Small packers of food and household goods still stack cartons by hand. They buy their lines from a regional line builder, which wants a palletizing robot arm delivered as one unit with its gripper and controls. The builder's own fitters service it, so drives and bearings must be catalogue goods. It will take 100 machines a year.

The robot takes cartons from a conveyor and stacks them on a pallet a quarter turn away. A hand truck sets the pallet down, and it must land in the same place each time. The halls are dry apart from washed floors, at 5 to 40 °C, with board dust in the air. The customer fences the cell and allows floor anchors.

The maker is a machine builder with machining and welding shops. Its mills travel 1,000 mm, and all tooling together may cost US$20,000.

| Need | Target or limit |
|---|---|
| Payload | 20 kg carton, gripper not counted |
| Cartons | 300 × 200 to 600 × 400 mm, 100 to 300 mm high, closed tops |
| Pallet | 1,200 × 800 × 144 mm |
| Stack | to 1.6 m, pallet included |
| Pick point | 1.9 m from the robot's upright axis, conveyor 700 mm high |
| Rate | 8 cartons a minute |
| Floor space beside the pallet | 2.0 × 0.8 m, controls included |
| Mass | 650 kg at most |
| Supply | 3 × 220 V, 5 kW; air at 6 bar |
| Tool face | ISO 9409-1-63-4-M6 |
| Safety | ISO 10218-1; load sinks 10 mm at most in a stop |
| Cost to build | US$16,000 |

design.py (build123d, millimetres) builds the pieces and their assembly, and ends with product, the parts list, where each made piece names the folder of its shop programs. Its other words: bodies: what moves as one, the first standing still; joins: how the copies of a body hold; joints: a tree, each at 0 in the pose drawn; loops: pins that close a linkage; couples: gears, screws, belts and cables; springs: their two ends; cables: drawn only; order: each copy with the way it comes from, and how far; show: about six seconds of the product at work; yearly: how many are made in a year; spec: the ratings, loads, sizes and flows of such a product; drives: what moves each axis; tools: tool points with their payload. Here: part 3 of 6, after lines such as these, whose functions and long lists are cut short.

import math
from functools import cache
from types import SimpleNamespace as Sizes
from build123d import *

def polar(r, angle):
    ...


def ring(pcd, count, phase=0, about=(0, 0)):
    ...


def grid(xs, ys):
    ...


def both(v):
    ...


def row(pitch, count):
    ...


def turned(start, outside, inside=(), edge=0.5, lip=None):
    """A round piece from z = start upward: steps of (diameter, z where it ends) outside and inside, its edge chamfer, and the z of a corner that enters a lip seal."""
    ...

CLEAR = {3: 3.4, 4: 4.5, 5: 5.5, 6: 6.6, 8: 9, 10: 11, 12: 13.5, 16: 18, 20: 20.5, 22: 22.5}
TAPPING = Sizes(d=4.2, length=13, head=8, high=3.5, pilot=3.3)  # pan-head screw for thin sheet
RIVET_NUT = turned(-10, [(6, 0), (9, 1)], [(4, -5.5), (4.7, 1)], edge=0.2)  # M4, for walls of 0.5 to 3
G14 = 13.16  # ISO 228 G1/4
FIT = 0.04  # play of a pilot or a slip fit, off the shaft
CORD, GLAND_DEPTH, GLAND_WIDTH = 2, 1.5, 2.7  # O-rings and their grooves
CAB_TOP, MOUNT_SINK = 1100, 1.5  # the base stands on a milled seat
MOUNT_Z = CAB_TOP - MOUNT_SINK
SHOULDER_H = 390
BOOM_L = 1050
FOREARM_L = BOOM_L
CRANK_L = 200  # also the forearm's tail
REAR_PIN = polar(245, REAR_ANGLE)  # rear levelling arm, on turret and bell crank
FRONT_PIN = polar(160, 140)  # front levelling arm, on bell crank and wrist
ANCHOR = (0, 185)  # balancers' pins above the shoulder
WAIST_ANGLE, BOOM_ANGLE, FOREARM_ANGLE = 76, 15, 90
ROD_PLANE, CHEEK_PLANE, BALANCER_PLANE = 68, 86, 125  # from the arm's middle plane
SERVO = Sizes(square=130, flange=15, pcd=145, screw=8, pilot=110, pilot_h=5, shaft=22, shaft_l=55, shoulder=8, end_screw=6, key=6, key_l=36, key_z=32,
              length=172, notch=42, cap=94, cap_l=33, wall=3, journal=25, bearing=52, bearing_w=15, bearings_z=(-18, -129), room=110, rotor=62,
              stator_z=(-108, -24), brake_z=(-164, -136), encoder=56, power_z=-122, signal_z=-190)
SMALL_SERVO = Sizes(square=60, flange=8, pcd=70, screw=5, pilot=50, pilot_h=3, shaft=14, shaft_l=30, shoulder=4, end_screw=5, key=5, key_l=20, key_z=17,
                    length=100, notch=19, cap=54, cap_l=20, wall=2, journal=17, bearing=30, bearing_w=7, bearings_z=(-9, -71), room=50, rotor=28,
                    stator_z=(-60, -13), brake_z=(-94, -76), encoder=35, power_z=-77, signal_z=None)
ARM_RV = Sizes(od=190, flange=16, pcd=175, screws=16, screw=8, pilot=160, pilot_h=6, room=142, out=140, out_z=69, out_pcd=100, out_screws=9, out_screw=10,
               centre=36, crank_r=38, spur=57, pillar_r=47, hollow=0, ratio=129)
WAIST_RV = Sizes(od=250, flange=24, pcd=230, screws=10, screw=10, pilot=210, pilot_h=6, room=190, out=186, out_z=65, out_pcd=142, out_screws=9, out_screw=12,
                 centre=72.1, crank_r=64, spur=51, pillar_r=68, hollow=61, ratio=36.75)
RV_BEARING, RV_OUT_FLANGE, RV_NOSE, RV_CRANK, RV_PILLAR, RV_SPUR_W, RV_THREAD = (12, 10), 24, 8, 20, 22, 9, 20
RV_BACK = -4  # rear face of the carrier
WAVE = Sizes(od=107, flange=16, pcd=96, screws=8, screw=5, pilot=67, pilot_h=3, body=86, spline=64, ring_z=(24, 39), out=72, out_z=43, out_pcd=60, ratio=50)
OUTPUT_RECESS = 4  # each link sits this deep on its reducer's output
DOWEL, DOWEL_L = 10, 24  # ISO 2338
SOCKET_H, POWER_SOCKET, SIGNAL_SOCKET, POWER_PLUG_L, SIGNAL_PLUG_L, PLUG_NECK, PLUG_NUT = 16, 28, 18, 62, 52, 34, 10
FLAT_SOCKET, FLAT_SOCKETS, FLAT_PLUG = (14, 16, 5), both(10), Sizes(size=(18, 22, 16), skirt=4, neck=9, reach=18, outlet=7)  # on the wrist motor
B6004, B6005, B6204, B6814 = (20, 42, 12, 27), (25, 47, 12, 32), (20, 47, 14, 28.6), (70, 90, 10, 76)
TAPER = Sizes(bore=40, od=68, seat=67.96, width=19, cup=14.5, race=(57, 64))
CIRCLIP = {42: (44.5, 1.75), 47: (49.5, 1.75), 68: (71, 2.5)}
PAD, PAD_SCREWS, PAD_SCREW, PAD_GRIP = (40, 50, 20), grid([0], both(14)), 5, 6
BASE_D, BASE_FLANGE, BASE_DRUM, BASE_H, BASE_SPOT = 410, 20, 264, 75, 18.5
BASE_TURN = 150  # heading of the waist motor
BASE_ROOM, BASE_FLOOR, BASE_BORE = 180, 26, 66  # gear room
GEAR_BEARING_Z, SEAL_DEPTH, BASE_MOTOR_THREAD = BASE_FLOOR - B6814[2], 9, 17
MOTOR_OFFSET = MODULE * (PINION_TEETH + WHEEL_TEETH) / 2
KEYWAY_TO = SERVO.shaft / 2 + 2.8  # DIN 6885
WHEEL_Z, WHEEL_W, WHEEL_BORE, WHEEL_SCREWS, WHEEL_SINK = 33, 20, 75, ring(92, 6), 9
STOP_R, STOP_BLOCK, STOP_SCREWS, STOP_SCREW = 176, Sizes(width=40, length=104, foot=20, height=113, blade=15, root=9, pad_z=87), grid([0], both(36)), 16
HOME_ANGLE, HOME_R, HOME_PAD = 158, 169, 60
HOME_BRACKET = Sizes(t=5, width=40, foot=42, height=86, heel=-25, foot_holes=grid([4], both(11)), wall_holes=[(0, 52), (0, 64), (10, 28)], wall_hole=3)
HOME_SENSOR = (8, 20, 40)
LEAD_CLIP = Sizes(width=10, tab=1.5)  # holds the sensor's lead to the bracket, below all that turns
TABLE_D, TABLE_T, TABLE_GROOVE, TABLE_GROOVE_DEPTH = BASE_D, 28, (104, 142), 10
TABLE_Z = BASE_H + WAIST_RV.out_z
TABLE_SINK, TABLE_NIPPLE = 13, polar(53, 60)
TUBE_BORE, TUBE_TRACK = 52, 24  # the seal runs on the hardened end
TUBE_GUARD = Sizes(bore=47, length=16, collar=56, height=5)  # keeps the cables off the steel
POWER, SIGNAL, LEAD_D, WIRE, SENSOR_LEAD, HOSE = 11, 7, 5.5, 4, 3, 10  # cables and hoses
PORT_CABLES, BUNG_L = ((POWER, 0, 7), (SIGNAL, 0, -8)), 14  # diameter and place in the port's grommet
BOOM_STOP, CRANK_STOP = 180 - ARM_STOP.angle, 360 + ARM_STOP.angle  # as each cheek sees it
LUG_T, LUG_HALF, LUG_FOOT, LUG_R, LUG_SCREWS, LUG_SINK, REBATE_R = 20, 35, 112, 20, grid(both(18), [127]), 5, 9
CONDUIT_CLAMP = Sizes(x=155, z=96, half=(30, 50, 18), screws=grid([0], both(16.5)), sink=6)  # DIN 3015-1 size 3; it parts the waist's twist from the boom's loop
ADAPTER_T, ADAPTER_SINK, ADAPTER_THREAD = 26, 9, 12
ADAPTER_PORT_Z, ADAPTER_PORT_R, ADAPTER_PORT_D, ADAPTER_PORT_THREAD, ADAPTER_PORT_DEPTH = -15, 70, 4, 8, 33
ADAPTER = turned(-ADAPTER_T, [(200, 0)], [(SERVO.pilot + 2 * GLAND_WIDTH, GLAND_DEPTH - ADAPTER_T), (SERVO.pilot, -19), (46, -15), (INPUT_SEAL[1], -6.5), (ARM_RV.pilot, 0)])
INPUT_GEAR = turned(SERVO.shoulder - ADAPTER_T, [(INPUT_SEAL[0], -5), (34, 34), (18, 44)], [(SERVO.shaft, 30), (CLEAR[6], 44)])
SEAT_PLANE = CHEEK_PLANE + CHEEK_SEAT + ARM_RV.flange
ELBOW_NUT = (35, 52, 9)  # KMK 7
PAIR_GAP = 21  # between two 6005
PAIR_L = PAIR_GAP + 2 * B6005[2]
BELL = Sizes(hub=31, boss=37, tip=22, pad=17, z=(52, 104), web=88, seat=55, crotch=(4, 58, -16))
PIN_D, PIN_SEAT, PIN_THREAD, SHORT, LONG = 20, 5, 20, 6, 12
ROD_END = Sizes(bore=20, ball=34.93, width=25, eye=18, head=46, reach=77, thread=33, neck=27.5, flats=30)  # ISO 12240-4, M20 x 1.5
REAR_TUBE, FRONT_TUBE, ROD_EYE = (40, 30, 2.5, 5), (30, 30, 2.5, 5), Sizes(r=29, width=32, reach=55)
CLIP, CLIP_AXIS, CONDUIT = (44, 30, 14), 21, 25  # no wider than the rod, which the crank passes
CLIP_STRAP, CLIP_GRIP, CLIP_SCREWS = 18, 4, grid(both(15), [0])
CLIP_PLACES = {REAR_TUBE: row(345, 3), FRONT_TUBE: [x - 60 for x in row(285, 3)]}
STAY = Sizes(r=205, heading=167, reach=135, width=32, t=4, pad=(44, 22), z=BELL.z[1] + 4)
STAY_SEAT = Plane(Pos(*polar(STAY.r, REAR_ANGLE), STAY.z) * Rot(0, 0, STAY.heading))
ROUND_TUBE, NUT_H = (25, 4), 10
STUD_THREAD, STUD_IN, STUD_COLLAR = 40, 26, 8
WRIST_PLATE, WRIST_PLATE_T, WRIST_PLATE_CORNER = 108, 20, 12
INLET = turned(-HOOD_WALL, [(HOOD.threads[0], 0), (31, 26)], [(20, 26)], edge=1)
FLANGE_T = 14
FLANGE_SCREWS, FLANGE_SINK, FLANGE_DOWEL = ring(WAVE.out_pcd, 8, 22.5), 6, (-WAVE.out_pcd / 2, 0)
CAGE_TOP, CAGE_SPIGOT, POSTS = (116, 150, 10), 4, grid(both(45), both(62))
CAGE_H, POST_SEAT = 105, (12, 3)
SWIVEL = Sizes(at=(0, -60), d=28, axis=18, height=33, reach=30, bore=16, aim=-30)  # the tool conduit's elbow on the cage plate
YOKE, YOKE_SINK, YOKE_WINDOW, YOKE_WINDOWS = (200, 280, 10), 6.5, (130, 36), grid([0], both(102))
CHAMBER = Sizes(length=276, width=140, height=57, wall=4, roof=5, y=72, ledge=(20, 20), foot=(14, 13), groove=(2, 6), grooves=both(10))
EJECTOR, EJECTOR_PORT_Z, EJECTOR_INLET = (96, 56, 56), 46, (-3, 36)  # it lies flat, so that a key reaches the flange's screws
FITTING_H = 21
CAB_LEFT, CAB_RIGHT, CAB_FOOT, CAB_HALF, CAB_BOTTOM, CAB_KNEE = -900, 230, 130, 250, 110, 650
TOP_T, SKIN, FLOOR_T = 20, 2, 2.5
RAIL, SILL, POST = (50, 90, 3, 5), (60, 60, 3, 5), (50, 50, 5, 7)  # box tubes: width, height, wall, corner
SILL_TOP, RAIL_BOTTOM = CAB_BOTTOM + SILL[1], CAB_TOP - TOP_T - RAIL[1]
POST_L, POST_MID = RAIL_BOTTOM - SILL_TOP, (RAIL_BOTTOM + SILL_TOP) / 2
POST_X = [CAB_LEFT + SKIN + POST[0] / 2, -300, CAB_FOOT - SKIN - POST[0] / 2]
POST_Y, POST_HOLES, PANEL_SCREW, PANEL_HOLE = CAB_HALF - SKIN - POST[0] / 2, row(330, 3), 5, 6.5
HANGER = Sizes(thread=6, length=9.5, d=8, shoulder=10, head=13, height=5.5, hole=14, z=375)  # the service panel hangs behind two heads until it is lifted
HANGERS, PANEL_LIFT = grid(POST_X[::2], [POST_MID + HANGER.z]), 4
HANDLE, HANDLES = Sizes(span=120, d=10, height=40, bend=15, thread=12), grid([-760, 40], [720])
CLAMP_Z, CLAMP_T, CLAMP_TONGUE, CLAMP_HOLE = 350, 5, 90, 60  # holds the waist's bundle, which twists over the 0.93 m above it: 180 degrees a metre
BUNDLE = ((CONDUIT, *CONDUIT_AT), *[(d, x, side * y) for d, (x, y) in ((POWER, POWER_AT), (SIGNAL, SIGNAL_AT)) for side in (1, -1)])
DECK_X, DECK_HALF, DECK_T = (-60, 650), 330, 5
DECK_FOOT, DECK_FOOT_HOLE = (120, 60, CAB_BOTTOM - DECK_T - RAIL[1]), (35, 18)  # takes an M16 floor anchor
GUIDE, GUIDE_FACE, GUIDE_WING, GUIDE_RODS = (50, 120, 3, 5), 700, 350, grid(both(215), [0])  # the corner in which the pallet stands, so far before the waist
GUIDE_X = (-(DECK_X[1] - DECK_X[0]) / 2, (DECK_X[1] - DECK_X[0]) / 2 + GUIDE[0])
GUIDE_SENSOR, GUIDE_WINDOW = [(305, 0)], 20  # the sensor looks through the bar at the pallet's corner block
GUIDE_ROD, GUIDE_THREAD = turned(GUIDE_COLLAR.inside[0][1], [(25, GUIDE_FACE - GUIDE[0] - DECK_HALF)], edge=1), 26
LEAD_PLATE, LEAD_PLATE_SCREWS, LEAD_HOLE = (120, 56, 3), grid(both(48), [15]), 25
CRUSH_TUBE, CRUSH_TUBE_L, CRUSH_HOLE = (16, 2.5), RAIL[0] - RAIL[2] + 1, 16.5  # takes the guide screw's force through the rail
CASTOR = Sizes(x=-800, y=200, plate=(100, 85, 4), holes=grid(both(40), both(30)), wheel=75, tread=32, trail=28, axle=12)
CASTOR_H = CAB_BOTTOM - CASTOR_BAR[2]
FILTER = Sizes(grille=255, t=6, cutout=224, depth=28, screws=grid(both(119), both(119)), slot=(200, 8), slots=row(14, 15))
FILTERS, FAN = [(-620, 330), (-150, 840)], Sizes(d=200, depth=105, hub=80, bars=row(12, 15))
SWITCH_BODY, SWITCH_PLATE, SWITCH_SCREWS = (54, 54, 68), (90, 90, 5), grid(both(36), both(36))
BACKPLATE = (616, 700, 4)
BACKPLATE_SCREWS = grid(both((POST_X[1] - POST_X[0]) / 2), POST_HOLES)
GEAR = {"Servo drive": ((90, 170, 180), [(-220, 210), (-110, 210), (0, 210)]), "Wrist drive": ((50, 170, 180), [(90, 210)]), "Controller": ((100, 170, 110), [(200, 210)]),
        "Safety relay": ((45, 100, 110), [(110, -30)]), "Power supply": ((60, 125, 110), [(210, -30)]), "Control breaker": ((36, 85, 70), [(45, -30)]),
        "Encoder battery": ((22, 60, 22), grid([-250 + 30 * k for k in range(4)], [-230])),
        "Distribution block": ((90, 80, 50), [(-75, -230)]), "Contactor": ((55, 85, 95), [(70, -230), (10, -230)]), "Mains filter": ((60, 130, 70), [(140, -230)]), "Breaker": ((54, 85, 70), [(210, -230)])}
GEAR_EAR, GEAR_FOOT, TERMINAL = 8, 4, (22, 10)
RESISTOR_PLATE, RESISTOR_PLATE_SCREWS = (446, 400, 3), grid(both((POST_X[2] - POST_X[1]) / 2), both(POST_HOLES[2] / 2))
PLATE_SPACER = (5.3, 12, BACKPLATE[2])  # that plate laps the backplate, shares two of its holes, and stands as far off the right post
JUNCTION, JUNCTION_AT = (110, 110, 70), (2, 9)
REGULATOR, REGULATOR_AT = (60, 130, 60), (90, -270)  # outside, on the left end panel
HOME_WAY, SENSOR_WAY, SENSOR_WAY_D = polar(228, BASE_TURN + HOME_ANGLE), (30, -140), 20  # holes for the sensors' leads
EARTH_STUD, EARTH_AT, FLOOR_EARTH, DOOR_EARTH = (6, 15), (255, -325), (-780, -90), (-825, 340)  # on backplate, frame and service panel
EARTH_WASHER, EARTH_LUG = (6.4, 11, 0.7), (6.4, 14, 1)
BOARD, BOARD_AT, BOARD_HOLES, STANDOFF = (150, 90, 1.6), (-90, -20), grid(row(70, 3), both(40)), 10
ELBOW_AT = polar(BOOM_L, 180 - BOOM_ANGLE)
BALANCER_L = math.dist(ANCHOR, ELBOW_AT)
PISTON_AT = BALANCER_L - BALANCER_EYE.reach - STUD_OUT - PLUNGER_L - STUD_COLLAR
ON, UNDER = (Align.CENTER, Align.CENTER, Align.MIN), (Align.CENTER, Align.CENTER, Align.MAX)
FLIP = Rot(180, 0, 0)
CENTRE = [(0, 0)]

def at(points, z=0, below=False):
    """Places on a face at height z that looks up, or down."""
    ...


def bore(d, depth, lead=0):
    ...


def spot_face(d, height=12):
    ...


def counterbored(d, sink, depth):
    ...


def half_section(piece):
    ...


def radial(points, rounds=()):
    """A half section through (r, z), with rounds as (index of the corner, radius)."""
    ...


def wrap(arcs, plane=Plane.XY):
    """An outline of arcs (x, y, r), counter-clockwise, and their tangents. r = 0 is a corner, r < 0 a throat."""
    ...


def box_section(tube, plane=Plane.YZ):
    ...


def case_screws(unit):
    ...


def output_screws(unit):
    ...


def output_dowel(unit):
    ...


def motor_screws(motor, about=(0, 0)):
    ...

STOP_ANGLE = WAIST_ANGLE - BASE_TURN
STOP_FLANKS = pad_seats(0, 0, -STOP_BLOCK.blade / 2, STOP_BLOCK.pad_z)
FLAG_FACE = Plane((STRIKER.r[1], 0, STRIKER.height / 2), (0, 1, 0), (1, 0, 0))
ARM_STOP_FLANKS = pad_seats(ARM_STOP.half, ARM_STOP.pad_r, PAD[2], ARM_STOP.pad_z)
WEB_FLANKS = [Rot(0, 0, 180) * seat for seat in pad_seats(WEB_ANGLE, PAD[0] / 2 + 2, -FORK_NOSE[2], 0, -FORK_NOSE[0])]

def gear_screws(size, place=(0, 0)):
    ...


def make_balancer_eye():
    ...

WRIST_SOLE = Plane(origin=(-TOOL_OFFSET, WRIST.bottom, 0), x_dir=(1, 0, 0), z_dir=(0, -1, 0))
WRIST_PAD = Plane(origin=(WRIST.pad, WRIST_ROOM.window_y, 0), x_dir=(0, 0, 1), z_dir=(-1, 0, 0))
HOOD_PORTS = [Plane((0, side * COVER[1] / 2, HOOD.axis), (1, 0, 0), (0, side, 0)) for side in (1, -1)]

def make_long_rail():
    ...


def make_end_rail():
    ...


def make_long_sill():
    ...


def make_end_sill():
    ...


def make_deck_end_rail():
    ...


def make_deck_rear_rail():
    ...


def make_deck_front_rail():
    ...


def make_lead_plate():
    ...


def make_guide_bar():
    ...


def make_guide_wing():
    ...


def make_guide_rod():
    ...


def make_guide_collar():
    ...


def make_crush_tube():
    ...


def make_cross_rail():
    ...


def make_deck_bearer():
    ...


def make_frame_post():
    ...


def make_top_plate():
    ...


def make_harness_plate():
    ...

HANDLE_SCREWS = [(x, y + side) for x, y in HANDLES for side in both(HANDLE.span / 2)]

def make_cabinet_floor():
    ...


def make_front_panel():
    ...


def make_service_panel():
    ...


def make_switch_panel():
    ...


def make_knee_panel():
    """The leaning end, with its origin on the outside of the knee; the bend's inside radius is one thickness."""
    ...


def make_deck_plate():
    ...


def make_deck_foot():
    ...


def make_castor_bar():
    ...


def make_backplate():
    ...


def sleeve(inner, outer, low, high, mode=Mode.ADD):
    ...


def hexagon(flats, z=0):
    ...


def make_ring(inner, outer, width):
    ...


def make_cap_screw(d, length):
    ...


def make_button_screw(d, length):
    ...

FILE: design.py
def make_tapping_screw():
    s = TAPPING
    with BuildPart() as part:
        revolve(radial([(0, -s.length), (0.1 * s.d, -s.length), (s.d / 2, 0.8 * s.d - s.length), (s.d / 2, 0), (s.head / 2, 0), (s.head / 2, s.high), (0, s.high)], [(5, 1.5)]), Axis.Z)
        with Locations(*[Pos(0, 0, s.high) * Rot(0, 0, a) for a in (0, 90)]):
            Box(s.d, 1, s.high / 2, align=UNDER, mode=Mode.SUBTRACT)
    return part.part


@cache
def make_set_screw(d, length):
    with BuildPart() as part:
        revolve(half_section(turned(-length, [(d, 0)])), Axis.Z)
        extrude(hexagon(d / 2, -0.4 * length), d, mode=Mode.SUBTRACT)
    return part.part


@cache
def make_nut(d, flats, height):
    with BuildPart() as part:
        revolve(half_section(turned(0, [(1.2 * flats, height)], [(d, height)], edge=0.1 * flats)), Axis.Z)
        sleeve(d, flats - 2, 0, height)
        extrude(hexagon(flats), height, mode=Mode.INTERSECT)
    return part.part


@cache
def make_dowel(d, length):
    with BuildPart() as part:
        revolve(half_section(turned(0, [(d, length)], edge=0.1 * d)), Axis.Z)
    return part.part


@cache
def make_o_ring(d):
    with BuildPart() as part:
        Torus((d + CORD) / 2, CORD / 2)
    return part.part


@cache
def make_shaft_seal(shaft, outer, width):
    a, b = shaft / 2, outer / 2
    with BuildPart() as part:
        revolve(radial([(a + 1, 0), (b, 0), (b, width), (b - 1.5, width), (b - 1.5, 2), (a + 3, 2), (a + 3, width - 1), (a, width - 1), (a, width - 3), (a + 1, 2)]), Axis.Z)
    return part.part


def make_inner_ring(bearing):
    return make_ring(bearing[0], bearing[3], bearing[2])

@cache
def make_outer_ring(bearing):
    _, outer, width, inner = bearing
    with BuildPart() as part:
        sleeve(inner + 0.1, outer, 0.3, width - 0.3)
        sleeve((inner + 3 * outer) / 4, outer, 0, width)
    return part.part


@cache
def make_circlip(d):
    groove, thick = CIRCLIP[d]
    with BuildPart() as part:
        with BuildSketch():
            Circle(groove / 2)
            Circle(d / 2 - 3, mode=Mode.SUBTRACT)
            with Locations((d / 2, 0)):
                Rectangle(d / 2, d / 5, mode=Mode.SUBTRACT)
            with Locations(*[polar(d / 2 - 1.3, a) for a in both(17)]):
                Circle(1, mode=Mode.SUBTRACT)
        extrude(amount=thick)
    return part.part


def make_taper_cup():
    with BuildPart() as part:
        revolve(radial([(TAPER.race[0] / 2, 0), (TAPER.od / 2, 0), (TAPER.od / 2, TAPER.cup), (TAPER.race[1] / 2, TAPER.cup)]), Axis.Z)
    return part.part


def make_taper_cone():
    r, small, large = TAPER.bore / 2, TAPER.race[0] / 2 - 0.02, TAPER.race[1] / 2 - 0.02
    with BuildPart() as part:
        revolve(radial([(r, 0), (r + 4, 0), (r + 4, 2), (small + (large - small) * 2 / TAPER.cup, 2), (large, TAPER.cup), (r + 7, TAPER.cup + 1.5), (r + 7, TAPER.width), (r, TAPER.width)]), Axis.Z)
    return part.part


def make_elbow_nut():
    d, outer, width = ELBOW_NUT
    with BuildPart() as part:
        revolve(half_section(turned(0, [(outer, width)], [(d, width)])), Axis.Z)
        with PolarLocations(outer / 2, 4):
            Box(4, 5, width, align=ON, mode=Mode.SUBTRACT)
    return part.part


def make_grease_nipple():
    with BuildPart() as part:
        revolve(radial([(0, -5.5), (2.4, -5.5), (3, -4.9), (3, 3), (2.45, 4.4), (2.45, 5.8), (3.25, 6.8), (3.25, 7.9), (1.6, 10.5), (1, 10.5), (1, 10), (0, 10)]), Axis.Z)
        extrude(hexagon(7).rotate(Axis.Z, 30), 3)
        with at(CENTRE, 9.6):
            Sphere(0.9)
        sleeve(0, 2.5, -5.5, 3, Mode.SUBTRACT)
    return part.part


def make_rod_end_body():
    end = ROD_END
    with BuildPart() as part:
        Cylinder(end.head / 2, end.eye, rotation=(90, 0, 0))
        fillet(part.edges().filter_by(GeomType.CIRCLE), 2.5)
        with at(CENTRE, -end.reach):
            Cylinder(end.neck / 2, end.reach - 20, align=ON)
        extrude(hexagon(end.flats, -end.reach), NUT_H)
        with at(CENTRE, -end.reach, below=True):
            bore(20, end.thread)
        Sphere(end.ball / 2 + 0.03, mode=Mode.SUBTRACT)
    return part.part


def make_rod_end_ball():
    end = ROD_END
    with BuildPart() as part:
        Sphere(end.ball / 2)
        Box(end.ball, end.width, end.ball, mode=Mode.INTERSECT)
        Cylinder(end.bore / 2, end.width, rotation=(90, 0, 0), mode=Mode.SUBTRACT)
    return part.part


@cache
def make_stop_pad():
    with BuildPart() as part:
        Box(*PAD, align=ON)
        chamfer(part.edges().group_by(Axis.Z)[-1], 1)
        with at(PAD_SCREWS, PAD[2]):
            counterbored(PAD_SCREW, PAD[2] - PAD_GRIP, PAD[2])
    return part.part


def make_diamond_pin(lands=DOWEL):
    with BuildPart() as part:
        add(make_dowel(DOWEL, DOWEL_L))
        if lands < DOWEL:
            sleeve(lands, 2 * DOWEL, DOWEL_L / 2, DOWEL_L, Mode.SUBTRACT)
        with BuildSketch(Plane.XY.offset(DOWEL_L / 2)):
            Circle(DOWEL)
            Polygon((0.35 * DOWEL, 0), (0, 0.75 * DOWEL), (-0.35 * DOWEL, 0), (0, -0.75 * DOWEL), align=None, mode=Mode.SUBTRACT)
        extrude(amount=DOWEL_L, mode=Mode.SUBTRACT)
    return part.part


def make_hanger_screw():
    h, top = HANGER, HANGER.shoulder + HANGER.height
    with BuildPart() as part:
        revolve(half_section(turned(-h.length, [(h.thread, 0), (h.d - FIT, h.shoulder), (h.head, top)], edge=0.2)), Axis.Z)
        extrude(hexagon(h.d / 2, top - 3), h.height, mode=Mode.SUBTRACT)
    return part.part


def make_panel_handle():
    h = HANDLE
    with BuildPart() as part:
        with BuildLine(Plane.YZ):
            FilletPolyline((-h.span / 2, 0), (-h.span / 2, h.height), (h.span / 2, h.height), (h.span / 2, 0), radius=h.bend)
        with BuildSketch(), Locations((0, -h.span / 2)):
            Circle(h.d / 2)
        sweep()
        with at(grid([0], both(h.span / 2)), below=True):
            bore(5, h.thread)
    return part.part


def make_guide_plug():
    w, h, wall, corner = GUIDE
    with BuildPart() as part:
        with BuildSketch(Plane.YZ):
            RectangleRounded(w, h, corner)
        extrude(amount=5)
        chamfer(part.edges().group_by(Axis.X)[-1], 2)
        extrude(box_section((w - 2 * wall + FIT, h - 2 * wall + FIT, 2, 3)), -18)
    return part.part


# ---------------------------------------------------------------- servo motors: flange face on z = 0, shaft toward +Z, sockets toward -Y


def socket_planes(motor):
    """The faces of the power and the encoder socket."""
    if not motor.signal_z:
        return [Plane(origin=(x, -motor.square / 2 - FLAT_SOCKET[2], motor.power_z), x_dir=(1, 0, 0), z_dir=(0, -1, 0)) for x in FLAT_SOCKETS]
    return [Plane(origin=(0, -size / 2 - SOCKET_H, z), x_dir=(1, 0, 0), z_dir=(0, -1, 0)) for size, z in ((motor.square, motor.power_z), (motor.cap, motor.signal_z))]


def make_servo_frame(motor):
    m = motor
    with BuildPart() as part:
        with BuildSketch():
            RectangleRounded(m.square, m.square, 1.2 * m.screw)
        extrude(amount=-m.length)
        with BuildSketch(Plane.XY.offset(-m.flange)):
            with Locations(*grid(both(m.notch + 20), both(m.notch + 20))):
                RectangleRounded(40, 40, m.screw)
        extrude(amount=-m.length, mode=Mode.SUBTRACT)
        with BuildSketch(*[Plane.XY.offset(z) for z in m.stator_z]):  # seams of the end shields
            Rectangle(m.square + 2, m.square + 2)
            Rectangle(m.square - 2, m.square - 2, mode=Mode.SUBTRACT)
        extrude(amount=1, mode=Mode.SUBTRACT)
        revolve(half_section(turned(-1, [(m.pilot - FIT, m.pilot_h)])), Axis.Z)
        sleeve(0, m.journal + 0.2, -m.length, m.pilot_h, Mode.SUBTRACT)
        for low, high in (m.stator_z, m.brake_z):
            sleeve(0, m.room, low, high, Mode.SUBTRACT)
        for z in m.bearings_z:
            sleeve(0, m.bearing, z, z + m.bearing_w, Mode.SUBTRACT)
        with at(motor_screws(m)):
            bore(CLEAR[m.screw], m.flange)
        if m.signal_z:
            with Locations(socket_planes(m)[0]):
                Cylinder(POWER_SOCKET / 2, SOCKET_H + 1, align=UNDER)
        else:
            with Locations(*socket_planes(m)):
                Box(*FLAT_SOCKET, align=UNDER)
                bore(3, FLAT_SOCKET[2])
    return part.part


def make_servo_cap(motor):
    m, end = motor, -motor.length - motor.cap_l
    with BuildPart() as part:
        revolve(radial([(0, end), (m.cap / 2, end), (m.cap / 2, -m.length), (0, -m.length)], [(1, 2 * m.wall)]), Axis.Z)
        if m.signal_z:
            with Locations(socket_planes(m)[1]):
                Cylinder(SIGNAL_SOCKET / 2, SOCKET_H + 2, align=UNDER)
        sleeve(0, m.cap - 4 * m.wall, end + m.wall, -m.length, Mode.SUBTRACT)
        sleeve(0.4 * m.cap, 0.7 * m.cap, end, end + 1, Mode.SUBTRACT)
    return part.part


def make_servo_stator(motor):
    low, high = motor.stator_z
    heads = (high - low) / 6
    with BuildPart() as part:
        sleeve(motor.rotor + 1, motor.room, low + heads, high - heads)
        with PolarLocations((motor.rotor + motor.room) / 4, 12), at(CENTRE, low):  # coils
            Box((motor.room - motor.rotor) / 3, motor.rotor / 4, high - low, align=ON)
    return part.part


def key_outline(motor):
    """DIN 6885 key on the +X side of a motor's shaft, sketched on its floor."""
    with BuildSketch(Plane.YZ.offset(motor.shaft / 2 - 0.6 * motor.key)) as outline:
        with Locations((0, motor.key_z)):
            SlotOverall(motor.key_l, motor.key, rotation=90)
    return outline.sketch


def make_servo_rotor(motor):
    m = motor
    heads = (m.stator_z[1] - m.stator_z[0]) / 6
    steps = [(m.journal / 2, -m.length), (m.journal, m.stator_z[0] + heads), (m.rotor, m.stator_z[1] - heads), (m.journal, m.shoulder), (m.shaft, m.shaft_l)]
    with BuildPart() as part:
        revolve(half_section(turned(-m.length - m.cap_l / 2, steps)), Axis.Z)
        extrude(key_outline(m), m.key, mode=Mode.SUBTRACT)
        with at(CENTRE, m.shaft_l):
            bore(m.end_screw, 2.6 * m.end_screw)
    return part.part


def make_servo_key(motor):
    with BuildPart() as part:
        extrude(key_outline(motor), motor.key)
    return part.part


def make_servo_brake(motor):
    low, high = motor.brake_z
    plate = (high - low) / 7
    with BuildPart() as part:  # magnet, armature, friction disc, end plate
        revolve(half_section(turned(low, [(motor.room, high - 3 * plate), (motor.room - 4, high - 2 * plate), (0.75 * motor.room, high - plate), (motor.room - 4, high)], [(motor.journal + 0.2, high)])), Axis.Z)
    return part.part


def make_servo_encoder(motor):
    with BuildPart() as part:
        sleeve(motor.journal / 2 + 0.2, motor.encoder, -motor.length - 0.7 * motor.cap_l, -motor.length - 2)
        sleeve(motor.encoder - 8, motor.encoder, -motor.length - 2, -motor.length)
    return part.part


def make_power_plug():
    with BuildPart() as part:
        revolve(half_section(turned(-PLUG_NUT, [(POWER_SOCKET + 8, 14), (POWER_SOCKET + 2, POWER_PLUG_L)], edge=3)), Axis.Z)
        with at(CENTRE, POWER_PLUG_L - 15):
            Cylinder(11, PLUG_NECK, rotation=(-90, 0, 0), align=ON)
        bore(POWER_SOCKET, PLUG_NUT)
    return part.part


def make_encoder_plug():
    with BuildPart() as part:
        revolve(half_section(turned(-PLUG_NUT, [(SIGNAL_SOCKET + 7, 10), (SIGNAL_SOCKET + 3, SIGNAL_PLUG_L - 14), (14, SIGNAL_PLUG_L)], edge=2)), Axis.Z)
        bore(SIGNAL_SOCKET, PLUG_NUT)
    return part.part


def make_flat_plug():
    p = FLAT_PLUG
    with BuildPart() as part:
        with at(CENTRE, -p.skirt):
            Box(*p.size, align=ON)
            chamfer(part.edges().filter_by(Axis.Z), 1.5)
            Box(*FLAT_SOCKET[:2], p.skirt, align=ON, mode=Mode.SUBTRACT)
        with at(CENTRE, p.outlet):
            Cylinder(p.neck / 2, p.reach, rotation=(-90, 0, 0), align=ON)
        spot_face(CLEAR[3], p.size[2])
    return part.part


# ---------------------------------------------------------------- reducers: seat on z = 0, output toward +Z, teeth undrawn


def rv_levels(unit):
    """Heights inside a cycloidal reducer: top of the hold flange, spur gears, underside of the output flange, and a disc's width."""
    hold, out = RV_BACK + RV_BEARING[1], unit.out_z - RV_OUT_FLANGE
    spur = out - RV_SPUR_W - 1
    return hold, spur, out, (spur - hold - 3) / 2


def rv_cranks(unit):
    return ring(2 * unit.crank_r, 3)


def rv_pillars(unit):
    return ring(2 * unit.pillar_r, 3, 60)


def make_reducer_case(unit):
    u, top = unit, unit.out_z - RV_NOSE
    with BuildPart() as part:
        revolve(half_section(turned(-u.pilot_h, [(u.pilot - FIT, 0), (u.od, u.flange), (u.pilot - FIT, top)], [(u.room, top - 5), (u.out + 0.2, top)])), Axis.Z)
        sleeve(u.pilot - 2 * GLAND_DEPTH, u.pilot, -(u.pilot_h + GLAND_WIDTH) / 2, (GLAND_WIDTH - u.pilot_h) / 2, Mode.SUBTRACT)
        with at(case_screws(u), u.flange):
            bore(CLEAR[u.screw], u.flange)
    return part.part


def make_reducer_carrier(unit):
    u, (hold, _, out, _) = unit, rv_levels(unit)
    journal = u.room - 2 * RV_BEARING[0]
    with BuildPart() as part:
        revolve(half_section(turned(out, [(journal, out + RV_BEARING[1] + 0.2), (u.out - FIT, u.out_z)])), Axis.Z)
        with at(rv_pillars(u), hold):
            Cylinder(RV_PILLAR / 2, out - hold, align=ON)
        sleeve(u.centre, journal, RV_BACK, hold)
        with at(rv_cranks(u), RV_BACK):
            spot_face(RV_CRANK, RV_BEARING[1])
        with at(output_screws(u), u.out_z):
            bore(u.out_screw, RV_THREAD)
        with at(output_dowel(u), u.out_z):
            bore(DOWEL, DOWEL_L / 2)
        if u.hollow:
            for places, d in ((CENTRE, u.hollow), ([TABLE_NIPPLE], 5)):
                with at(places, u.out_z):
                    bore(d, RV_OUT_FLANGE)
        else:
            sleeve(0, 16, out, out + 8, Mode.SUBTRACT)
    return part.part


def make_reducer_bearing(unit):
    return make_ring(unit.room - 2 * RV_BEARING[0] + 0.1, unit.room, RV_BEARING[1])


def make_reducer_disc(unit):
    with BuildPart() as part:
        with BuildSketch():
            Circle(unit.room / 2 - 1)
            for places, d in ((CENTRE, unit.centre + 6), (rv_cranks(unit), RV_CRANK), (rv_pillars(unit), RV_PILLAR + 5)):
                with Locations(*places):
                    Circle(d / 2, mode=Mode.SUBTRACT)
        extrude(amount=rv_levels(unit)[3])
    return part.part


def make_reducer_crank(unit):
    _, spur, out, _ = rv_levels(unit)
    with BuildPart() as part:
        revolve(half_section(turned(RV_BACK, [(RV_CRANK, spur), (unit.spur, spur + RV_SPUR_W), (RV_CRANK, out)])), Axis.Z)
    return part.part


WHEEL_SEAT = WHEEL_Z + WHEEL_W - BASE_H


def make_waist_input():  # the centre gear runs on a 6814 in the base and on the reducer's own bearing, which is drawn as a land
    hold, _, out, _ = rv_levels(WAIST_RV)
    steps = [(B6814[0], BASE_FLOOR - BASE_H), (WHEEL_BORE - FIT, WHEEL_SEAT), (104, RV_BACK - 2), (80, RV_BACK - 0.05), (WAIST_RV.centre - 0.1, hold + 0.05), (76.5, out - 1)]
    with BuildPart() as part:
        revolve(half_section(turned(GEAR_BEARING_Z - BASE_H, steps, [(WAIST_RV.hollow + 1, out - 1)])), Axis.Z)
        with at(WHEEL_SCREWS, WHEEL_SEAT, below=True):
            bore(6, 13)
    return part.part


def make_input_gear():
    with BuildPart() as part:
        revolve(half_section(INPUT_GEAR), Axis.Z)
        with at(CENTRE, INPUT_GEAR.inside[0][1]):
            Box(KEYWAY_TO, SERVO.key, SERVO.shaft_l, align=(Align.MIN, Align.CENTER, Align.MAX), mode=Mode.SUBTRACT)
    return part.part


def make_circular_spline():
    w = WAVE
    with BuildPart() as part:
        revolve(half_section(turned(-w.pilot_h, [(w.pilot - FIT, 0), (w.od, w.flange), (w.body, w.ring_z[0])], [(w.spline, 10), (w.spline + 2, w.ring_z[0])], edge=0.3)), Axis.Z)
        with at(case_screws(w), w.flange):
            bore(CLEAR[w.screw], w.flange)
    return part.part


def make_flexspline():
    w, cup, floor = WAVE, WAVE.spline - 0.2, WAVE.ring_z[0] + 1
    with BuildPart() as part:
        revolve(half_section(turned(floor, [(w.out - FIT, w.out_z)])), Axis.Z)
        sleeve(cup - 1.4, cup, -2, floor)
        with at(FLANGE_SCREWS, w.out_z):
            bore(5, 11)
        with at([FLANGE_DOWEL], w.out_z):
            bore(6, 8)
    return part.part


def make_wave_generator():
    m, start = SMALL_SERVO, SMALL_SERVO.shoulder - WRIST_PLATE_T
    end = m.shaft_l - WRIST_PLATE_T + 1
    with BuildPart() as part:
        revolve(half_section(turned(start, [(26, -1), (WAVE.spline - 1.8, 9), (26, end + 3)], [(m.shaft, end), (CLEAR[m.end_screw], end + 3)], edge=0.3)), Axis.Z)
        with at(CENTRE, end):
            Box(m.shaft / 2 + 2.3, m.key, m.shaft_l, align=(Align.MIN, Align.CENTER, Align.MAX), mode=Mode.SUBTRACT)
    return part.part


# ---------------------------------------------------------------- harness, air, switchgear and castors


def make_conduit_clip():  # its strap is drawn latched, and without the rib that enters the conduit's corrugation
    with BuildPart() as part:
        Box(*CLIP, align=ON)
        chamfer(part.edges().filter_by(Axis.Z), 3)
        Box(CLIP_STRAP, CLIP[1], CLIP_AXIS, align=ON)
        with at(CENTRE, CLIP_AXIS):
            Cylinder(CLIP[1] / 2, CLIP_STRAP, rotation=(0, 90, 0))
            Cylinder(CONDUIT / 2, CLIP[0], rotation=(0, 90, 0), mode=Mode.SUBTRACT)
        with at(CLIP_SCREWS, CLIP[2]):
            counterbored(4, CLIP[2] - CLIP_GRIP, CLIP[2])
        with at(CLIP_SCREWS):
            spot_face(10, RIVET_NUT.end)
    return part.part


def make_conduit_clamp():
    """One of its two halves."""
    c = CONDUIT_CLAMP
    with BuildPart() as part:
        Box(*c.half, align=ON)
        fillet(part.edges().filter_by(Axis.Z), 3)
        Cylinder(CONDUIT / 2, c.half[0], rotation=(0, 90, 0), mode=Mode.SUBTRACT)
        with at(c.screws, c.half[2]):
            counterbored(6, c.sink, c.half[2])
    return part.part


def make_conduit_fitting():
    with BuildPart() as part:
        revolve(half_section(INLET), Axis.Z)
        extrude(hexagon(INLET.outside[1][0] + 1), 7)
        sleeve(0, INLET.inside[0][0], 0, 7, Mode.SUBTRACT)
    return part.part


def make_conduit_swivel():  # its head turns on its threaded foot; drawn as one
    s = SWIVEL
    with BuildPart() as part:
        revolve(half_section(turned(-CAGE_TOP[2], [(20, 0), (s.d, s.height)], edge=1)), Axis.Z)
        with Locations(Pos(s.reach, 0, s.axis) * Rot(0, 90, 0)):
            Cylinder(s.d / 2 - 1, s.reach, align=UNDER)
            bore(s.bore - 1, s.reach)
        with at(CENTRE, s.axis + s.bore / 2):
            bore(s.bore, s.height + CAGE_TOP[2])
    return part.part


def make_tube_guard():
    g, seat = TUBE_GUARD, (TUBE_BORE + 2 * FIT) / 2
    with BuildPart() as part:
        revolve(radial([(g.bore / 2, -g.length), (seat, -g.length), (seat, 0), (g.collar / 2, 0), (g.collar / 2, g.height), (g.bore / 2, g.height)], [(0, 1), (1, 1), (5, 4)]), Axis.Z)
    return part.part


def make_push_in_fitting():
    with BuildPart() as part:
        revolve(half_section(turned(-8, [(G14, 0), (18, FITTING_H)], [(8, FITTING_H)])), Axis.Z)
        extrude(hexagon(19), 7)
        sleeve(0, 8, 0, 7, Mode.SUBTRACT)
    return part.part


def footed_case(size):
    """A unit's case on a mounting foot with a hole at each end."""
    w, h, d = size
    Box(w, h, d, align=ON)
    Box(min(w, 40), h + 4 * GEAR_EAR, GEAR_FOOT, align=ON)
    with at(gear_screws(size), GEAR_FOOT):
        bore(CLEAR[4], GEAR_FOOT)


@cache
def make_switchgear(size):
    w, h, d = size
    with BuildPart() as part:
        footed_case(size)
        with at(grid([0], both(h / 4)), d):
            Box(w - 8, TERMINAL[0], TERMINAL[1], align=ON)
        with at(grid(row(8, int(w / 10)), both(h / 2)), d / 2 + GEAR_FOOT):
            Box(3, 6, d / 2, mode=Mode.SUBTRACT)
    return part.part


def make_junction_box():
    with BuildPart() as part:
        footed_case(JUNCTION)
        sleeve(0, CONDUIT + 8, JUNCTION[2], JUNCTION[2] + 20)
    return part.part


def make_air_regulator():
    with BuildPart() as part:
        footed_case(REGULATOR)
        sleeve(0, 36, REGULATOR[2], REGULATOR[2] + 30)
    return part.part


def make_ejector():
    w = EJECTOR[0]
    with BuildPart() as part:
        footed_case(EJECTOR)
        with at(grid([-w / 2], both(16)), EJECTOR_PORT_Z):
            Cylinder(9, 12, rotation=(0, 90, 0))
        with at([(0, -EJECTOR[1] / 2)], EJECTOR_INLET[1]):
            Cylinder(10, 6, rotation=(90, 0, 0))
    return part.part


def make_home_sensor():
    with BuildPart() as part:
        Box(HOME_SENSOR[1], HOME_SENSOR[2], HOME_SENSOR[0], align=ON)
        with at([(0, -12), (0, 0)], HOME_SENSOR[0]):
            bore(CLEAR[3], HOME_SENSOR[0])
            bore(6, 3)
    return part.part


def make_lead_clip():
    c, reach, r = LEAD_CLIP, HOME_BRACKET.wall_holes[2][0], HOME_SENSOR[0] / 2
    with BuildPart() as part:
        with BuildSketch(Plane.XZ):
            with Locations((reach, 0)):
                Rectangle(reach + c.width / 2, c.tab, align=(Align.MAX, Align.MIN))
            with Locations((reach, r)):
                Circle(r)
                Circle(SENSOR_LEAD / 2, mode=Mode.SUBTRACT)
        extrude(amount=c.width / 2, both=True)
        with at(CENTRE, c.tab):
            bore(CLEAR[3], c.tab)
    return part.part


@cache
def make_panel_part(steps):
    """A round part that is held in one hole of a panel whose face is z = 0: its start, then its steps."""
    with BuildPart() as part:
        revolve(half_section(turned(steps[0], steps[1:], edge=1)), Axis.Z)
    return part.part


def make_main_switch():
    with BuildPart() as part:
        Box(*SWITCH_BODY, align=UNDER)
        Box(*SWITCH_PLATE, align=ON)
        Cylinder(22, 16, align=ON)
        Box(12, 50, 32, align=ON)
        with at(SWITCH_SCREWS, SWITCH_PLATE[2]):
            bore(CLEAR[4], SWITCH_PLATE[2])
    return part.part


@cache
def make_grommet(wall):
    with BuildPart() as part:
        revolve(half_section(turned(-2.5, [(26, 0), (SENSOR_WAY_D, wall), (22.5, wall + 2.5)], [(8, wall + 2.5)], edge=0.7)), Axis.Z)
    return part.part


@cache
def make_bung(d, cables):
    """A slit rubber grommet that is squeezed into a hole of diameter d and grips its cables."""
    with BuildPart() as part:
        revolve(half_section(turned(-BUNG_L, [(d + 0.6, 0), (d + 6, 3)], edge=1)), Axis.Z)
        for size, *place in cables:
            with at([place], 3):
                bore(size, BUNG_L + 3)
    return part.part


def make_rivet_nut():  # drawn without the collar that setting folds behind the wall
    with BuildPart() as part:
        revolve(half_section(RIVET_NUT), Axis.Z)
    return part.part


def make_earth_stud():
    with BuildPart() as part:
        Cylinder(EARTH_STUD[0] / 2, EARTH_STUD[1], align=ON)
        chamfer(part.edges().group_by(Axis.Z)[-1], 0.6)
    return part.part


def make_standoff():
    with BuildPart() as part:
        extrude(hexagon(5.5), STANDOFF)
        Cylinder(1.5, 6, align=UNDER)
        with at(CENTRE, STANDOFF):
            bore(3, 7)
    return part.part


def filter_case():
    """A slotted grille, and behind it the frame that passes through the panel; the mat between them is undrawn"""
    f = FILTER
    with BuildSketch() as grille:
        RectangleRounded(f.grille, f.grille, 6)
        with Locations(*grid([0], f.slots)):
            Rectangle(*f.slot, mode=Mode.SUBTRACT)
        with Locations(*f.screws):
            Circle(CLEAR[4] / 2, mode=Mode.SUBTRACT)
    extrude(grille.sketch, f.t)
    extrude(box_section((f.cutout - 1, f.cutout - 1, 3, 5), Plane.XY), -f.depth)


def make_outlet_filter():
    with BuildPart() as part:
        filter_case()
    return part.part


def make_fan():
    with BuildPart() as part:
        filter_case()
        with BuildSketch(Plane.XY.offset(-FILTER.depth)):
            RectangleRounded(FILTER.cutout - 1, FILTER.cutout - 1, 5)
            Circle(FAN.d / 2 - 3, mode=Mode.SUBTRACT)
        extrude(amount=3)
        sleeve(FAN.d - 6, FAN.d, -FAN.depth, -FILTER.depth)
        sleeve(0, FAN.hub, -FAN.depth, -2 * FILTER.depth)
        with BuildSketch(Plane.XY.offset(-FAN.depth)):  # finger guard
            with Locations(*grid([0], FAN.bars)):
                Rectangle(FAN.d, 3)
            Circle(FAN.d / 2 - 1, mode=Mode.INTERSECT)
        extrude(amount=3)
        with at(CENTRE, -2.5 * FILTER.depth), PolarLocations(FAN.d / 3 - 2, 5):  # blades
            Box(FAN.d / 4 + 4, 30, 2, rotation=(35, 0, 0))
    return part.part


def make_bulkhead(d):
    with BuildPart() as part:
        revolve(half_section(turned(-15, [(20, 0), (23, 24)], edge=1)), Axis.Z)
        extrude(hexagon(27), 6)
        Cylinder(d / 2, 60, mode=Mode.SUBTRACT)
    return part.part


CASTOR_AXLE = (-CASTOR.trail, 0, CASTOR.wheel / 2 - CASTOR_H)


def make_castor_fork():
    c, (x, _, z) = CASTOR, CASTOR_AXLE
    with BuildPart() as part:
        extrude(wrap([(28, -14, 0), (-34, -14, 0), (x, z, 13)], Plane.XZ), c.tread / 2 + 5, both=True)
        with at(CENTRE, -20):
            Box(2 * c.wheel, c.tread + 0.4, c.wheel, align=UNDER, mode=Mode.SUBTRACT)
        Cylinder(32, 16, align=UNDER)
        with BuildSketch():
            RectangleRounded(*c.plate[:2], 8)
            with Locations(*c.holes):
                Circle(CLEAR[8] / 2, mode=Mode.SUBTRACT)
        extrude(amount=-c.plate[2])
        with Locations(CASTOR_AXLE):
            Cylinder(c.axle / 2 - 0.05, c.tread + 16, rotation=(90, 0, 0))
    return part.part


def make_castor_wheel():
    c = CASTOR
    with BuildPart() as part:
        revolve(radial([(c.axle / 2, -c.tread / 2), (c.wheel / 2, -c.tread / 2), (c.wheel / 2, c.tread / 2), (c.axle / 2, c.tread / 2)], [(1, 5), (2, 5)]), Axis.Z)
    return part.part


# ---------------------------------------------------------------- where the links and drives stand


def up(z):
    return Pos(0, 0, z)


def down(z):
    return Pos(0, 0, z) * FLIP


def spots(points, z=0, below=False):
    return [Pos(x, y) * (down(z) if below else up(z)) for x, y in points]


def placed(piece, frames, places=(Pos(),)):
    return [frame * place * piece for frame in frames for place in places]


ALONG_X, ALONG_Y, TURN = Rot(0, 90, 0), Rot(-90, 0, 0), Rot(0, 0, 180)
BASE = up(MOUNT_Z) * Rot(0, 0, BASE_TURN)
WAIST = BASE * up(BASE_H)
TABLE = up(MOUNT_Z + TABLE_Z) * Rot(0, 0, WAIST_ANGLE)
WAIST_OUT = TABLE * up(-WAIST_RV.out_z)
HOME = BASE * Rot(0, 0, HOME_ANGLE) * Pos(HOME_R, 0, BASE_SPOT) * TURN
SENSOR, SENSOR_CLIP = (HOME * Location(Plane.YZ.offset(HOME_BRACKET.heel)) * Pos(*hole) * Rot(0, 180, 0) for hole in HOME_BRACKET.wall_holes[1:])
WAIST_STOP = BASE * Rot(0, 0, STOP_ANGLE) * Pos(STOP_R, 0, BASE_SPOT)
UNDER_TABLE = TABLE * TURN * down(-OUTPUT_RECESS)
HOME_FLAG = UNDER_TABLE * Location(FLAG_FACE)
TURRET_BRACKET = TABLE * Pos(CONDUIT_CLAMP.x, 0, TABLE_T) * Rot(0, 0, 90)
TURRET_CLAMP = TURRET_BRACKET * up(CONDUIT_CLAMP.z) * Location(Plane.YZ) * FLIP
ARM = up(MOUNT_Z + SHOULDER_H) * Rot(0, 0, WAIST_ANGLE) * Rot(90, 0, 0)  # X to the rear, Y up, Z along the shoulder's axis
SIDES = [ARM * Rot(0, 180, 0), ARM]  # the boom's side, the crank's side
CHEEKS = [side * up(CHEEK_PLANE) for side in SIDES]
ARM_STOPS = [cheek * Rot(0, 0, stop) * FLIP for cheek, stop in zip(CHEEKS, (BOOM_STOP, CRANK_STOP))]
SEATS = [side * up(SEAT_PLANE) * Rot(0, 180, 0) for side in SIDES]
BOOM = ARM * Rot(0, 0, 180 - BOOM_ANGLE)
CRANK = ARM * Rot(0, 0, FOREARM_ANGLE)
OUTPUTS = [BOOM * up(-SEAT_PLANE), CRANK * down(SEAT_PLANE)]
MOTORS = [BASE * Pos(MOTOR_OFFSET, 0)] + [seat * up(-ADAPTER_T) for seat in SEATS]
POWER_PLUGS, SIGNAL_PLUGS = ([motor * Location(plane) for motor in MOTORS] for plane in socket_planes(SERVO))
POWER_PLUGS[0] *= TURN
PORTS = [Rot(0, 0, a) * Pos(ADAPTER.outside[0][0] / 2, 0, ADAPTER_PORT_Z) * ALONG_X for a in (0, 180)]
FORK = BOOM * Pos(BOOM_L, 0)
PADS = [frame * seat for frames, seats in (([WAIST_STOP], STOP_FLANKS), (ARM_STOPS, ARM_STOP_FLANKS), ([FORK], WEB_FLANKS)) for frame in frames for seat in seats]
ELBOW = ARM * Pos(*ELBOW_AT)
FOREARM = ELBOW * Rot(0, 0, 180 + FOREARM_ANGLE)
TAIL = FOREARM * Pos(-CRANK_L, 0)
EYE = FOREARM * Pos(FOREARM_L, 0)
HAND = ELBOW * Pos(*polar(FOREARM_L, 180 + FOREARM_ANGLE))
DRIVE_ROD = ARM * Pos(*polar(CRANK_L, FOREARM_ANGLE)) * Rot(0, 0, 180 - BOOM_ANGLE)
ROD_ENDS = [DRIVE_ROD * end * Location(Plane(origin=(0, 0, 0), x_dir=(0, 1, 0), z_dir=(-1, 0, 0))) for end in (Pos(), Pos(BOOM_L, 0) * TURN)]
RODS = [ARM * Pos(*REAR_PIN) * Rot(0, 0, 180 - BOOM_ANGLE) * Pos(BOOM_L / 2, 0), ELBOW * Pos(*FRONT_PIN) * Rot(0, 0, 180 + FOREARM_ANGLE) * Pos(FOREARM_L / 2, 0)]
RODS = [rod * up(ROD_PLANE) for rod in RODS]
ROD_EYES = [rod * end * Pos(-BOOM_L / 2, 0) for rod in RODS for end in (Pos(), TURN)]
ROD_EYES[3] *= FLIP
ROD_PINS = [eye * down(B6004[2] + SHORT) for eye in ROD_EYES]  # on the horn, twice on the bell crank, on the wrist
CLIPS = [rod * Pos(x, -tube[0] / 2) * Rot(90, 0, 0) for rod, tube in zip(RODS, (REAR_TUBE, FRONT_TUBE)) for x in CLIP_PLACES[tube]]
ELBOW_STAY = ELBOW * Location(STAY_SEAT)
ELBOW_CLIP = ELBOW_STAY * Pos(STAY.reach, 0, STAY.t)
BALANCER_AIM = math.degrees(math.atan2(ELBOW_AT[1] - ANCHOR[1], ELBOW_AT[0] - ANCHOR[0]))
ANCHOR_EYES = [ARM * Pos(*ANCHOR) * Rot(0, 0, BALANCER_AIM) * side * down(BALANCER_PLANE) for side in (FLIP, Pos())]
ELBOW_EYES = [eye * Pos(BALANCER_L, 0) * TURN for eye in ANCHOR_EYES]
ANCHOR_PINS = [cheek * Pos(*ANCHOR, LUG_T) for cheek in CHEEKS]
BALANCERS = [eye * ALONG_X for eye in ANCHOR_EYES]
PLUNGER_AT = PISTON_AT + STUD_COLLAR
WRIST_DRIVE = HAND * Location(WRIST_SOLE)
WRIST_MOTOR = WRIST_DRIVE * Rot(0, 0, -90)
WRIST_SEAT = WRIST_DRIVE * up(WRIST_PLATE_T)
WRIST_COVER = HAND * Location(WRIST_PAD)
HOOD_IN, HOOD_OUT = (WRIST_COVER * Location(port) for port in HOOD_PORTS)
WRIST_PLUGS = [WRIST_MOTOR * Location(plane) for plane in socket_planes(SMALL_SERVO)]
TOOL = Pos((WRIST_SEAT * up(WAVE.out_z + FLANGE_T)).position)
FLANGE = TOOL * down(FLANGE_T)
TOOL_ELBOW = TOOL * Pos(*SWIVEL.at) * Rot(0, 0, SWIVEL.aim)
GRIPPER = TOOL * up(-CAGE_TOP[2] - CAGE_H - YOKE[2])
CHAMBERS = [GRIPPER * Pos(0, y, -CHAMBER.height / 2) for y in both(CHAMBER.y)]
CHAMBER_ENDS = [end * Pos(CHAMBER.length / 2, 0) * Location(Plane.YZ) for end in (Pos(), TURN)]
RAIL_Z, SILL_Z, DECK_Z = RAIL_BOTTOM + RAIL[1] / 2, CAB_BOTTOM + SILL[1] / 2, DECK_FOOT[2] + RAIL[1] / 2
DECK_FRONT = Pos(sum(DECK_X) / 2, -DECK_HALF, DECK_Z) * Rot(90, 0, 0)
GUIDE_BACK = DECK_FRONT * up(GUIDE_ROD.end)
BAR = Pos(sum(DECK_X) / 2, GUIDE[0] / 2 - GUIDE_FACE, DECK_Z)
WING = BAR * Pos(GUIDE_X[1] - GUIDE[0] / 2, -GUIDE[0] / 2) * Rot(0, 0, -90)

GUIDE_ENDS = [BAR * Pos(GUIDE_X[0], 0) * TURN, BAR * Pos(GUIDE_X[1], 0), WING * Pos(GUIDE_WING, 0)]
REAR = Pos(0, CAB_HALF) * Rot(90, 0, 0)
LEFT_END = Pos(CAB_LEFT, 0, POST_MID) * Rot(0, 0, -90) * Rot(90, 0, 0)
PANEL = Pos(sum(POST_X[:2]) / 2, POST[1] / 2 - POST_Y + BACKPLATE[2], POST_MID) * TURN * Rot(90, 0, 0)
HOT_PANEL = Pos(sum(POST_X[1:]) / 2, POST[1] / 2 - POST_Y + PLATE_SPACER[2] + RESISTOR_PLATE[2], POST_MID + POST_HOLES[2] / 2) * TURN * Rot(90, 0, 0)
AIR_IN, AIR_OUT = (REAR * spot for spot in spots(FILTERS, below=True))
FLOOR = up(SILL_TOP + FLOOR_T)
BOX, AIR = FLOOR * Pos(*JUNCTION_AT, RIVET_NUT.end), LEFT_END * Pos(*REGULATOR_AT)
EARTHS = [PANEL * Pos(*EARTH_AT), FLOOR * Pos(*FLOOR_EARTH), REAR * Pos(*DOOR_EARTH, SKIN)]
CASTORS = [Pos(CASTOR.x, y, CASTOR_H) for y in both(CASTOR.y)]
GROMMETS = [DECK_FRONT * up(-RAIL[0]), *[Pos(CAB_FOOT, SENSOR_WAY[1], DECK_Z) * side * Pos(-RAIL[0] / 2, 0) * ALONG_X for side in (Pos(), TURN)], FLOOR * Pos(*SENSOR_WAY) * FLIP]
PALLET_SENSOR = (-16, (18, 0), (30, 22))
STOP_BUTTON = (-44, (20, -16), (22, 0), (30, 12), (18, 20), (40, 34))
RELEASE_BUTTON, SELECTOR = (-44, (20, -16), (22, 0), (30, 10), (22, 13)), (-60, (20, -16), (22, 0), (30, 10), (20, 24))
PANEL_SOCKET = (-24, (19, -16), (22, 0), (30, 4), (23, 22))


def frame_sides(x0, x1, half, tube, z):
    """Places of a mitred frame's front, rear, left and right tube."""
    mid, inset = (x0 + x1) / 2, tube[0] / 2
    return [Pos(x, y, z) * Rot(0, 0, a) for x, y, a in ((mid, inset - half, 0), (mid, half - inset, 180), (x0 + inset, 0, -90), (x1 - inset, 0, 90))]


RAILS, SILLS = frame_sides(CAB_LEFT, CAB_RIGHT, CAB_HALF, RAIL, RAIL_Z), frame_sides(CAB_LEFT, CAB_FOOT, CAB_HALF, SILL, SILL_Z)
DECK = frame_sides(*DECK_X, DECK_HALF, RAIL, DECK_Z)
DECK_FEET = [Pos(x, y) * Rot(0, 0, a) for x, a in zip(DECK_X, (180, 0)) for y in both(DECK_HALF - DECK_FOOT[1] / 2)]


def switchgear(name):
    size, places = GEAR[name]
    return placed(make_switchgear(size), [PANEL], spots(places))


if __name__ == "__main__":
    screw, button, nipple, thin_nut = make_cap_screw, make_button_screw, make_grease_nipple(), make_nut(20, 30, NUT_H)
    rivet_nut, balancer_eye = make_rivet_nut(), make_balancer_eye()
    arm_levels, waist_levels = rv_levels(ARM_RV), rv_levels(WAIST_RV)
    pair = [up(0), up(B6005[2] + PAIR_GAP)]
    pairs = [ELBOW * up(BELL.seat), EYE * up(-PAIR_L / 2)]
    assembly = Compound(children=[
        # cabinet and deck
        up(CAB_TOP - TOP_T) * make_top_plate(),  # Top plate-1
        *placed(make_long_rail(), RAILS[:2]),  # Long rail
        *placed(make_end_rail(), RAILS[2:]),  # End rail
        Pos(POST_X[1], 0, RAIL_Z) * Rot(0, 0, 90) * make_cross_rail(),  # Cross rail-1
        *placed(make_frame_post(), spots(grid(POST_X, [-POST_Y]) + grid(POST_X, [POST_Y]), POST_MID)),  # Frame post
        *placed(make_long_sill(), SILLS[:2]),  # Long sill
        *placed(make_end_sill(), SILLS[2:]),  # End sill
        up(SILL_TOP) * make_cabinet_floor(),  # Cabinet floor-1
        Pos(0, SKIN - CAB_HALF) * Rot(90, 0, 0) * make_front_panel(),  # Front panel-1
        Pos(CAB_FOOT, 0, CAB_KNEE) * make_knee_panel(),  # Knee panel-1
        LEFT_END * up(-SKIN) * make_switch_panel(),  # Switch panel-1
        REAR * make_service_panel(),  # Service panel-1
        *placed(button(PANEL_SCREW, 10), [REAR], spots(grid(POST_X, [POST_MID + z for z in POST_HOLES]), below=True)),  # Panel screw
        *placed(make_hanger_screw(), [REAR], spots(HANGERS, SKIN, True)),  # Hanger screw
        *placed(make_panel_handle(), [REAR], spots(HANDLES, below=True)),  # Panel handle
        *placed(button(5, 10), [REAR], spots(HANDLE_SCREWS, SKIN)),  # Handle screw
        up(CLAMP_Z - CLAMP_T) * make_harness_plate(),  # Harness plate-1
        up(CLAMP_Z) * Rot(0, 0, WAIST_ANGLE) * make_bung(CLAMP_HOLE, BUNDLE),  # Harness grommet-1
        DECK[0] * make_deck_front_rail(),  # Deck front rail-1
        DECK[1] * make_deck_rear_rail(),  # Deck rear rail-1
        *placed(make_deck_end_rail(), DECK[2:]),  # Deck end rail
        Pos(CAB_FOOT, 0, DECK_Z) * Rot(0, 0, 90) * make_deck_bearer(),  # Deck bearer-1
        up(CAB_BOTTOM - DECK_T) * make_deck_plate(),  # Deck plate-1
        *placed(make_deck_foot(), DECK_FEET),  # Deck foot
        BAR * make_guide_bar(),  # Guide bar-1
        WING * make_guide_wing(),  # Guide wing-1
        *placed(make_guide_plug(), GUIDE_ENDS),  # Guide plug
        *placed(make_guide_collar(), [DECK_FRONT], spots(GUIDE_RODS)),  # Guide collar
        *placed(make_guide_rod(), [DECK_FRONT], spots(GUIDE_RODS)),  # Guide rod
        *placed(screw(10, 25), [GUIDE_BACK], spots(GUIDE_RODS, GUIDE[2])),  # Guide bar screw
        *placed(make_crush_tube(), [DECK_FRONT], spots(GUIDE_RODS, -RAIL[2], True)),  # Crush tube
        *placed(screw(10, 80), [DECK_FRONT], spots(GUIDE_RODS, -RAIL[2] - CRUSH_TUBE_L, True)),  # Guide rod screw
        GUIDE_BACK * Pos(*GUIDE_SENSOR[0]) * FLIP * make_panel_part(PALLET_SENSOR),  # Pallet sensor-1
        DECK_FRONT * make_lead_plate(),  # Lead plate-1
        *placed(button(5, 10), [DECK_FRONT], spots(LEAD_PLATE_SCREWS, LEAD_PLATE[2])),  # Lead plate screw
        DECK_FRONT * up(LEAD_PLATE[2]) * make_bung(SENSOR_WAY_D, ((WIRE, 0, 0),)),  # Lead grommet-1
        *placed(make_grommet(RAIL[2]), GROMMETS),  # Frame grommet
        Pos(*SENSOR_WAY, CAB_BOTTOM - DECK_T) * make_grommet(DECK_T),  # Deck grommet-1
        Pos(*HOME_WAY, CAB_TOP) * make_bung(SENSOR_WAY_D, ((SENSOR_LEAD, 0, 0),)),  # Top grommet-1
        Pos(CASTOR.x, 0, CASTOR_H) * make_castor_bar(),  # Castor bar-1
        *placed(make_castor_fork(), CASTORS),  # Castor fork
        *placed(make_castor_wheel(), CASTORS, [Pos(*CASTOR_AXLE) * ALONG_Y]),  # Castor wheel
        *placed(screw(8, 12), CASTORS, spots(CASTOR.holes, -CASTOR.plate[2], True)),  # Castor screw
        # controls
        PANEL * up(-BACKPLATE[2]) * make_backplate(),  # Backplate-1
        *placed(button(PANEL_SCREW, 10), [PANEL], spots(BACKPLATE_SCREWS[:1] + BACKPLATE_SCREWS[3:])),  # Backplate screw
        *[earth * up(-t) * make_earth_stud() for earth, t in zip(EARTHS, (BACKPLATE[2], FLOOR_T, SKIN))],  # Earth stud
        *placed(make_ring(*EARTH_WASHER), EARTHS),  # Earth toothed washer
        *placed(make_ring(*EARTH_LUG), EARTHS, [up(EARTH_WASHER[2])]),  # Earth lug
        *placed(make_nut(6, 10, 5.2), EARTHS, [up(EARTH_WASHER[2] + EARTH_LUG[2])]),  # Earth nut
        *switchgear("Servo drive"),  # Servo drive
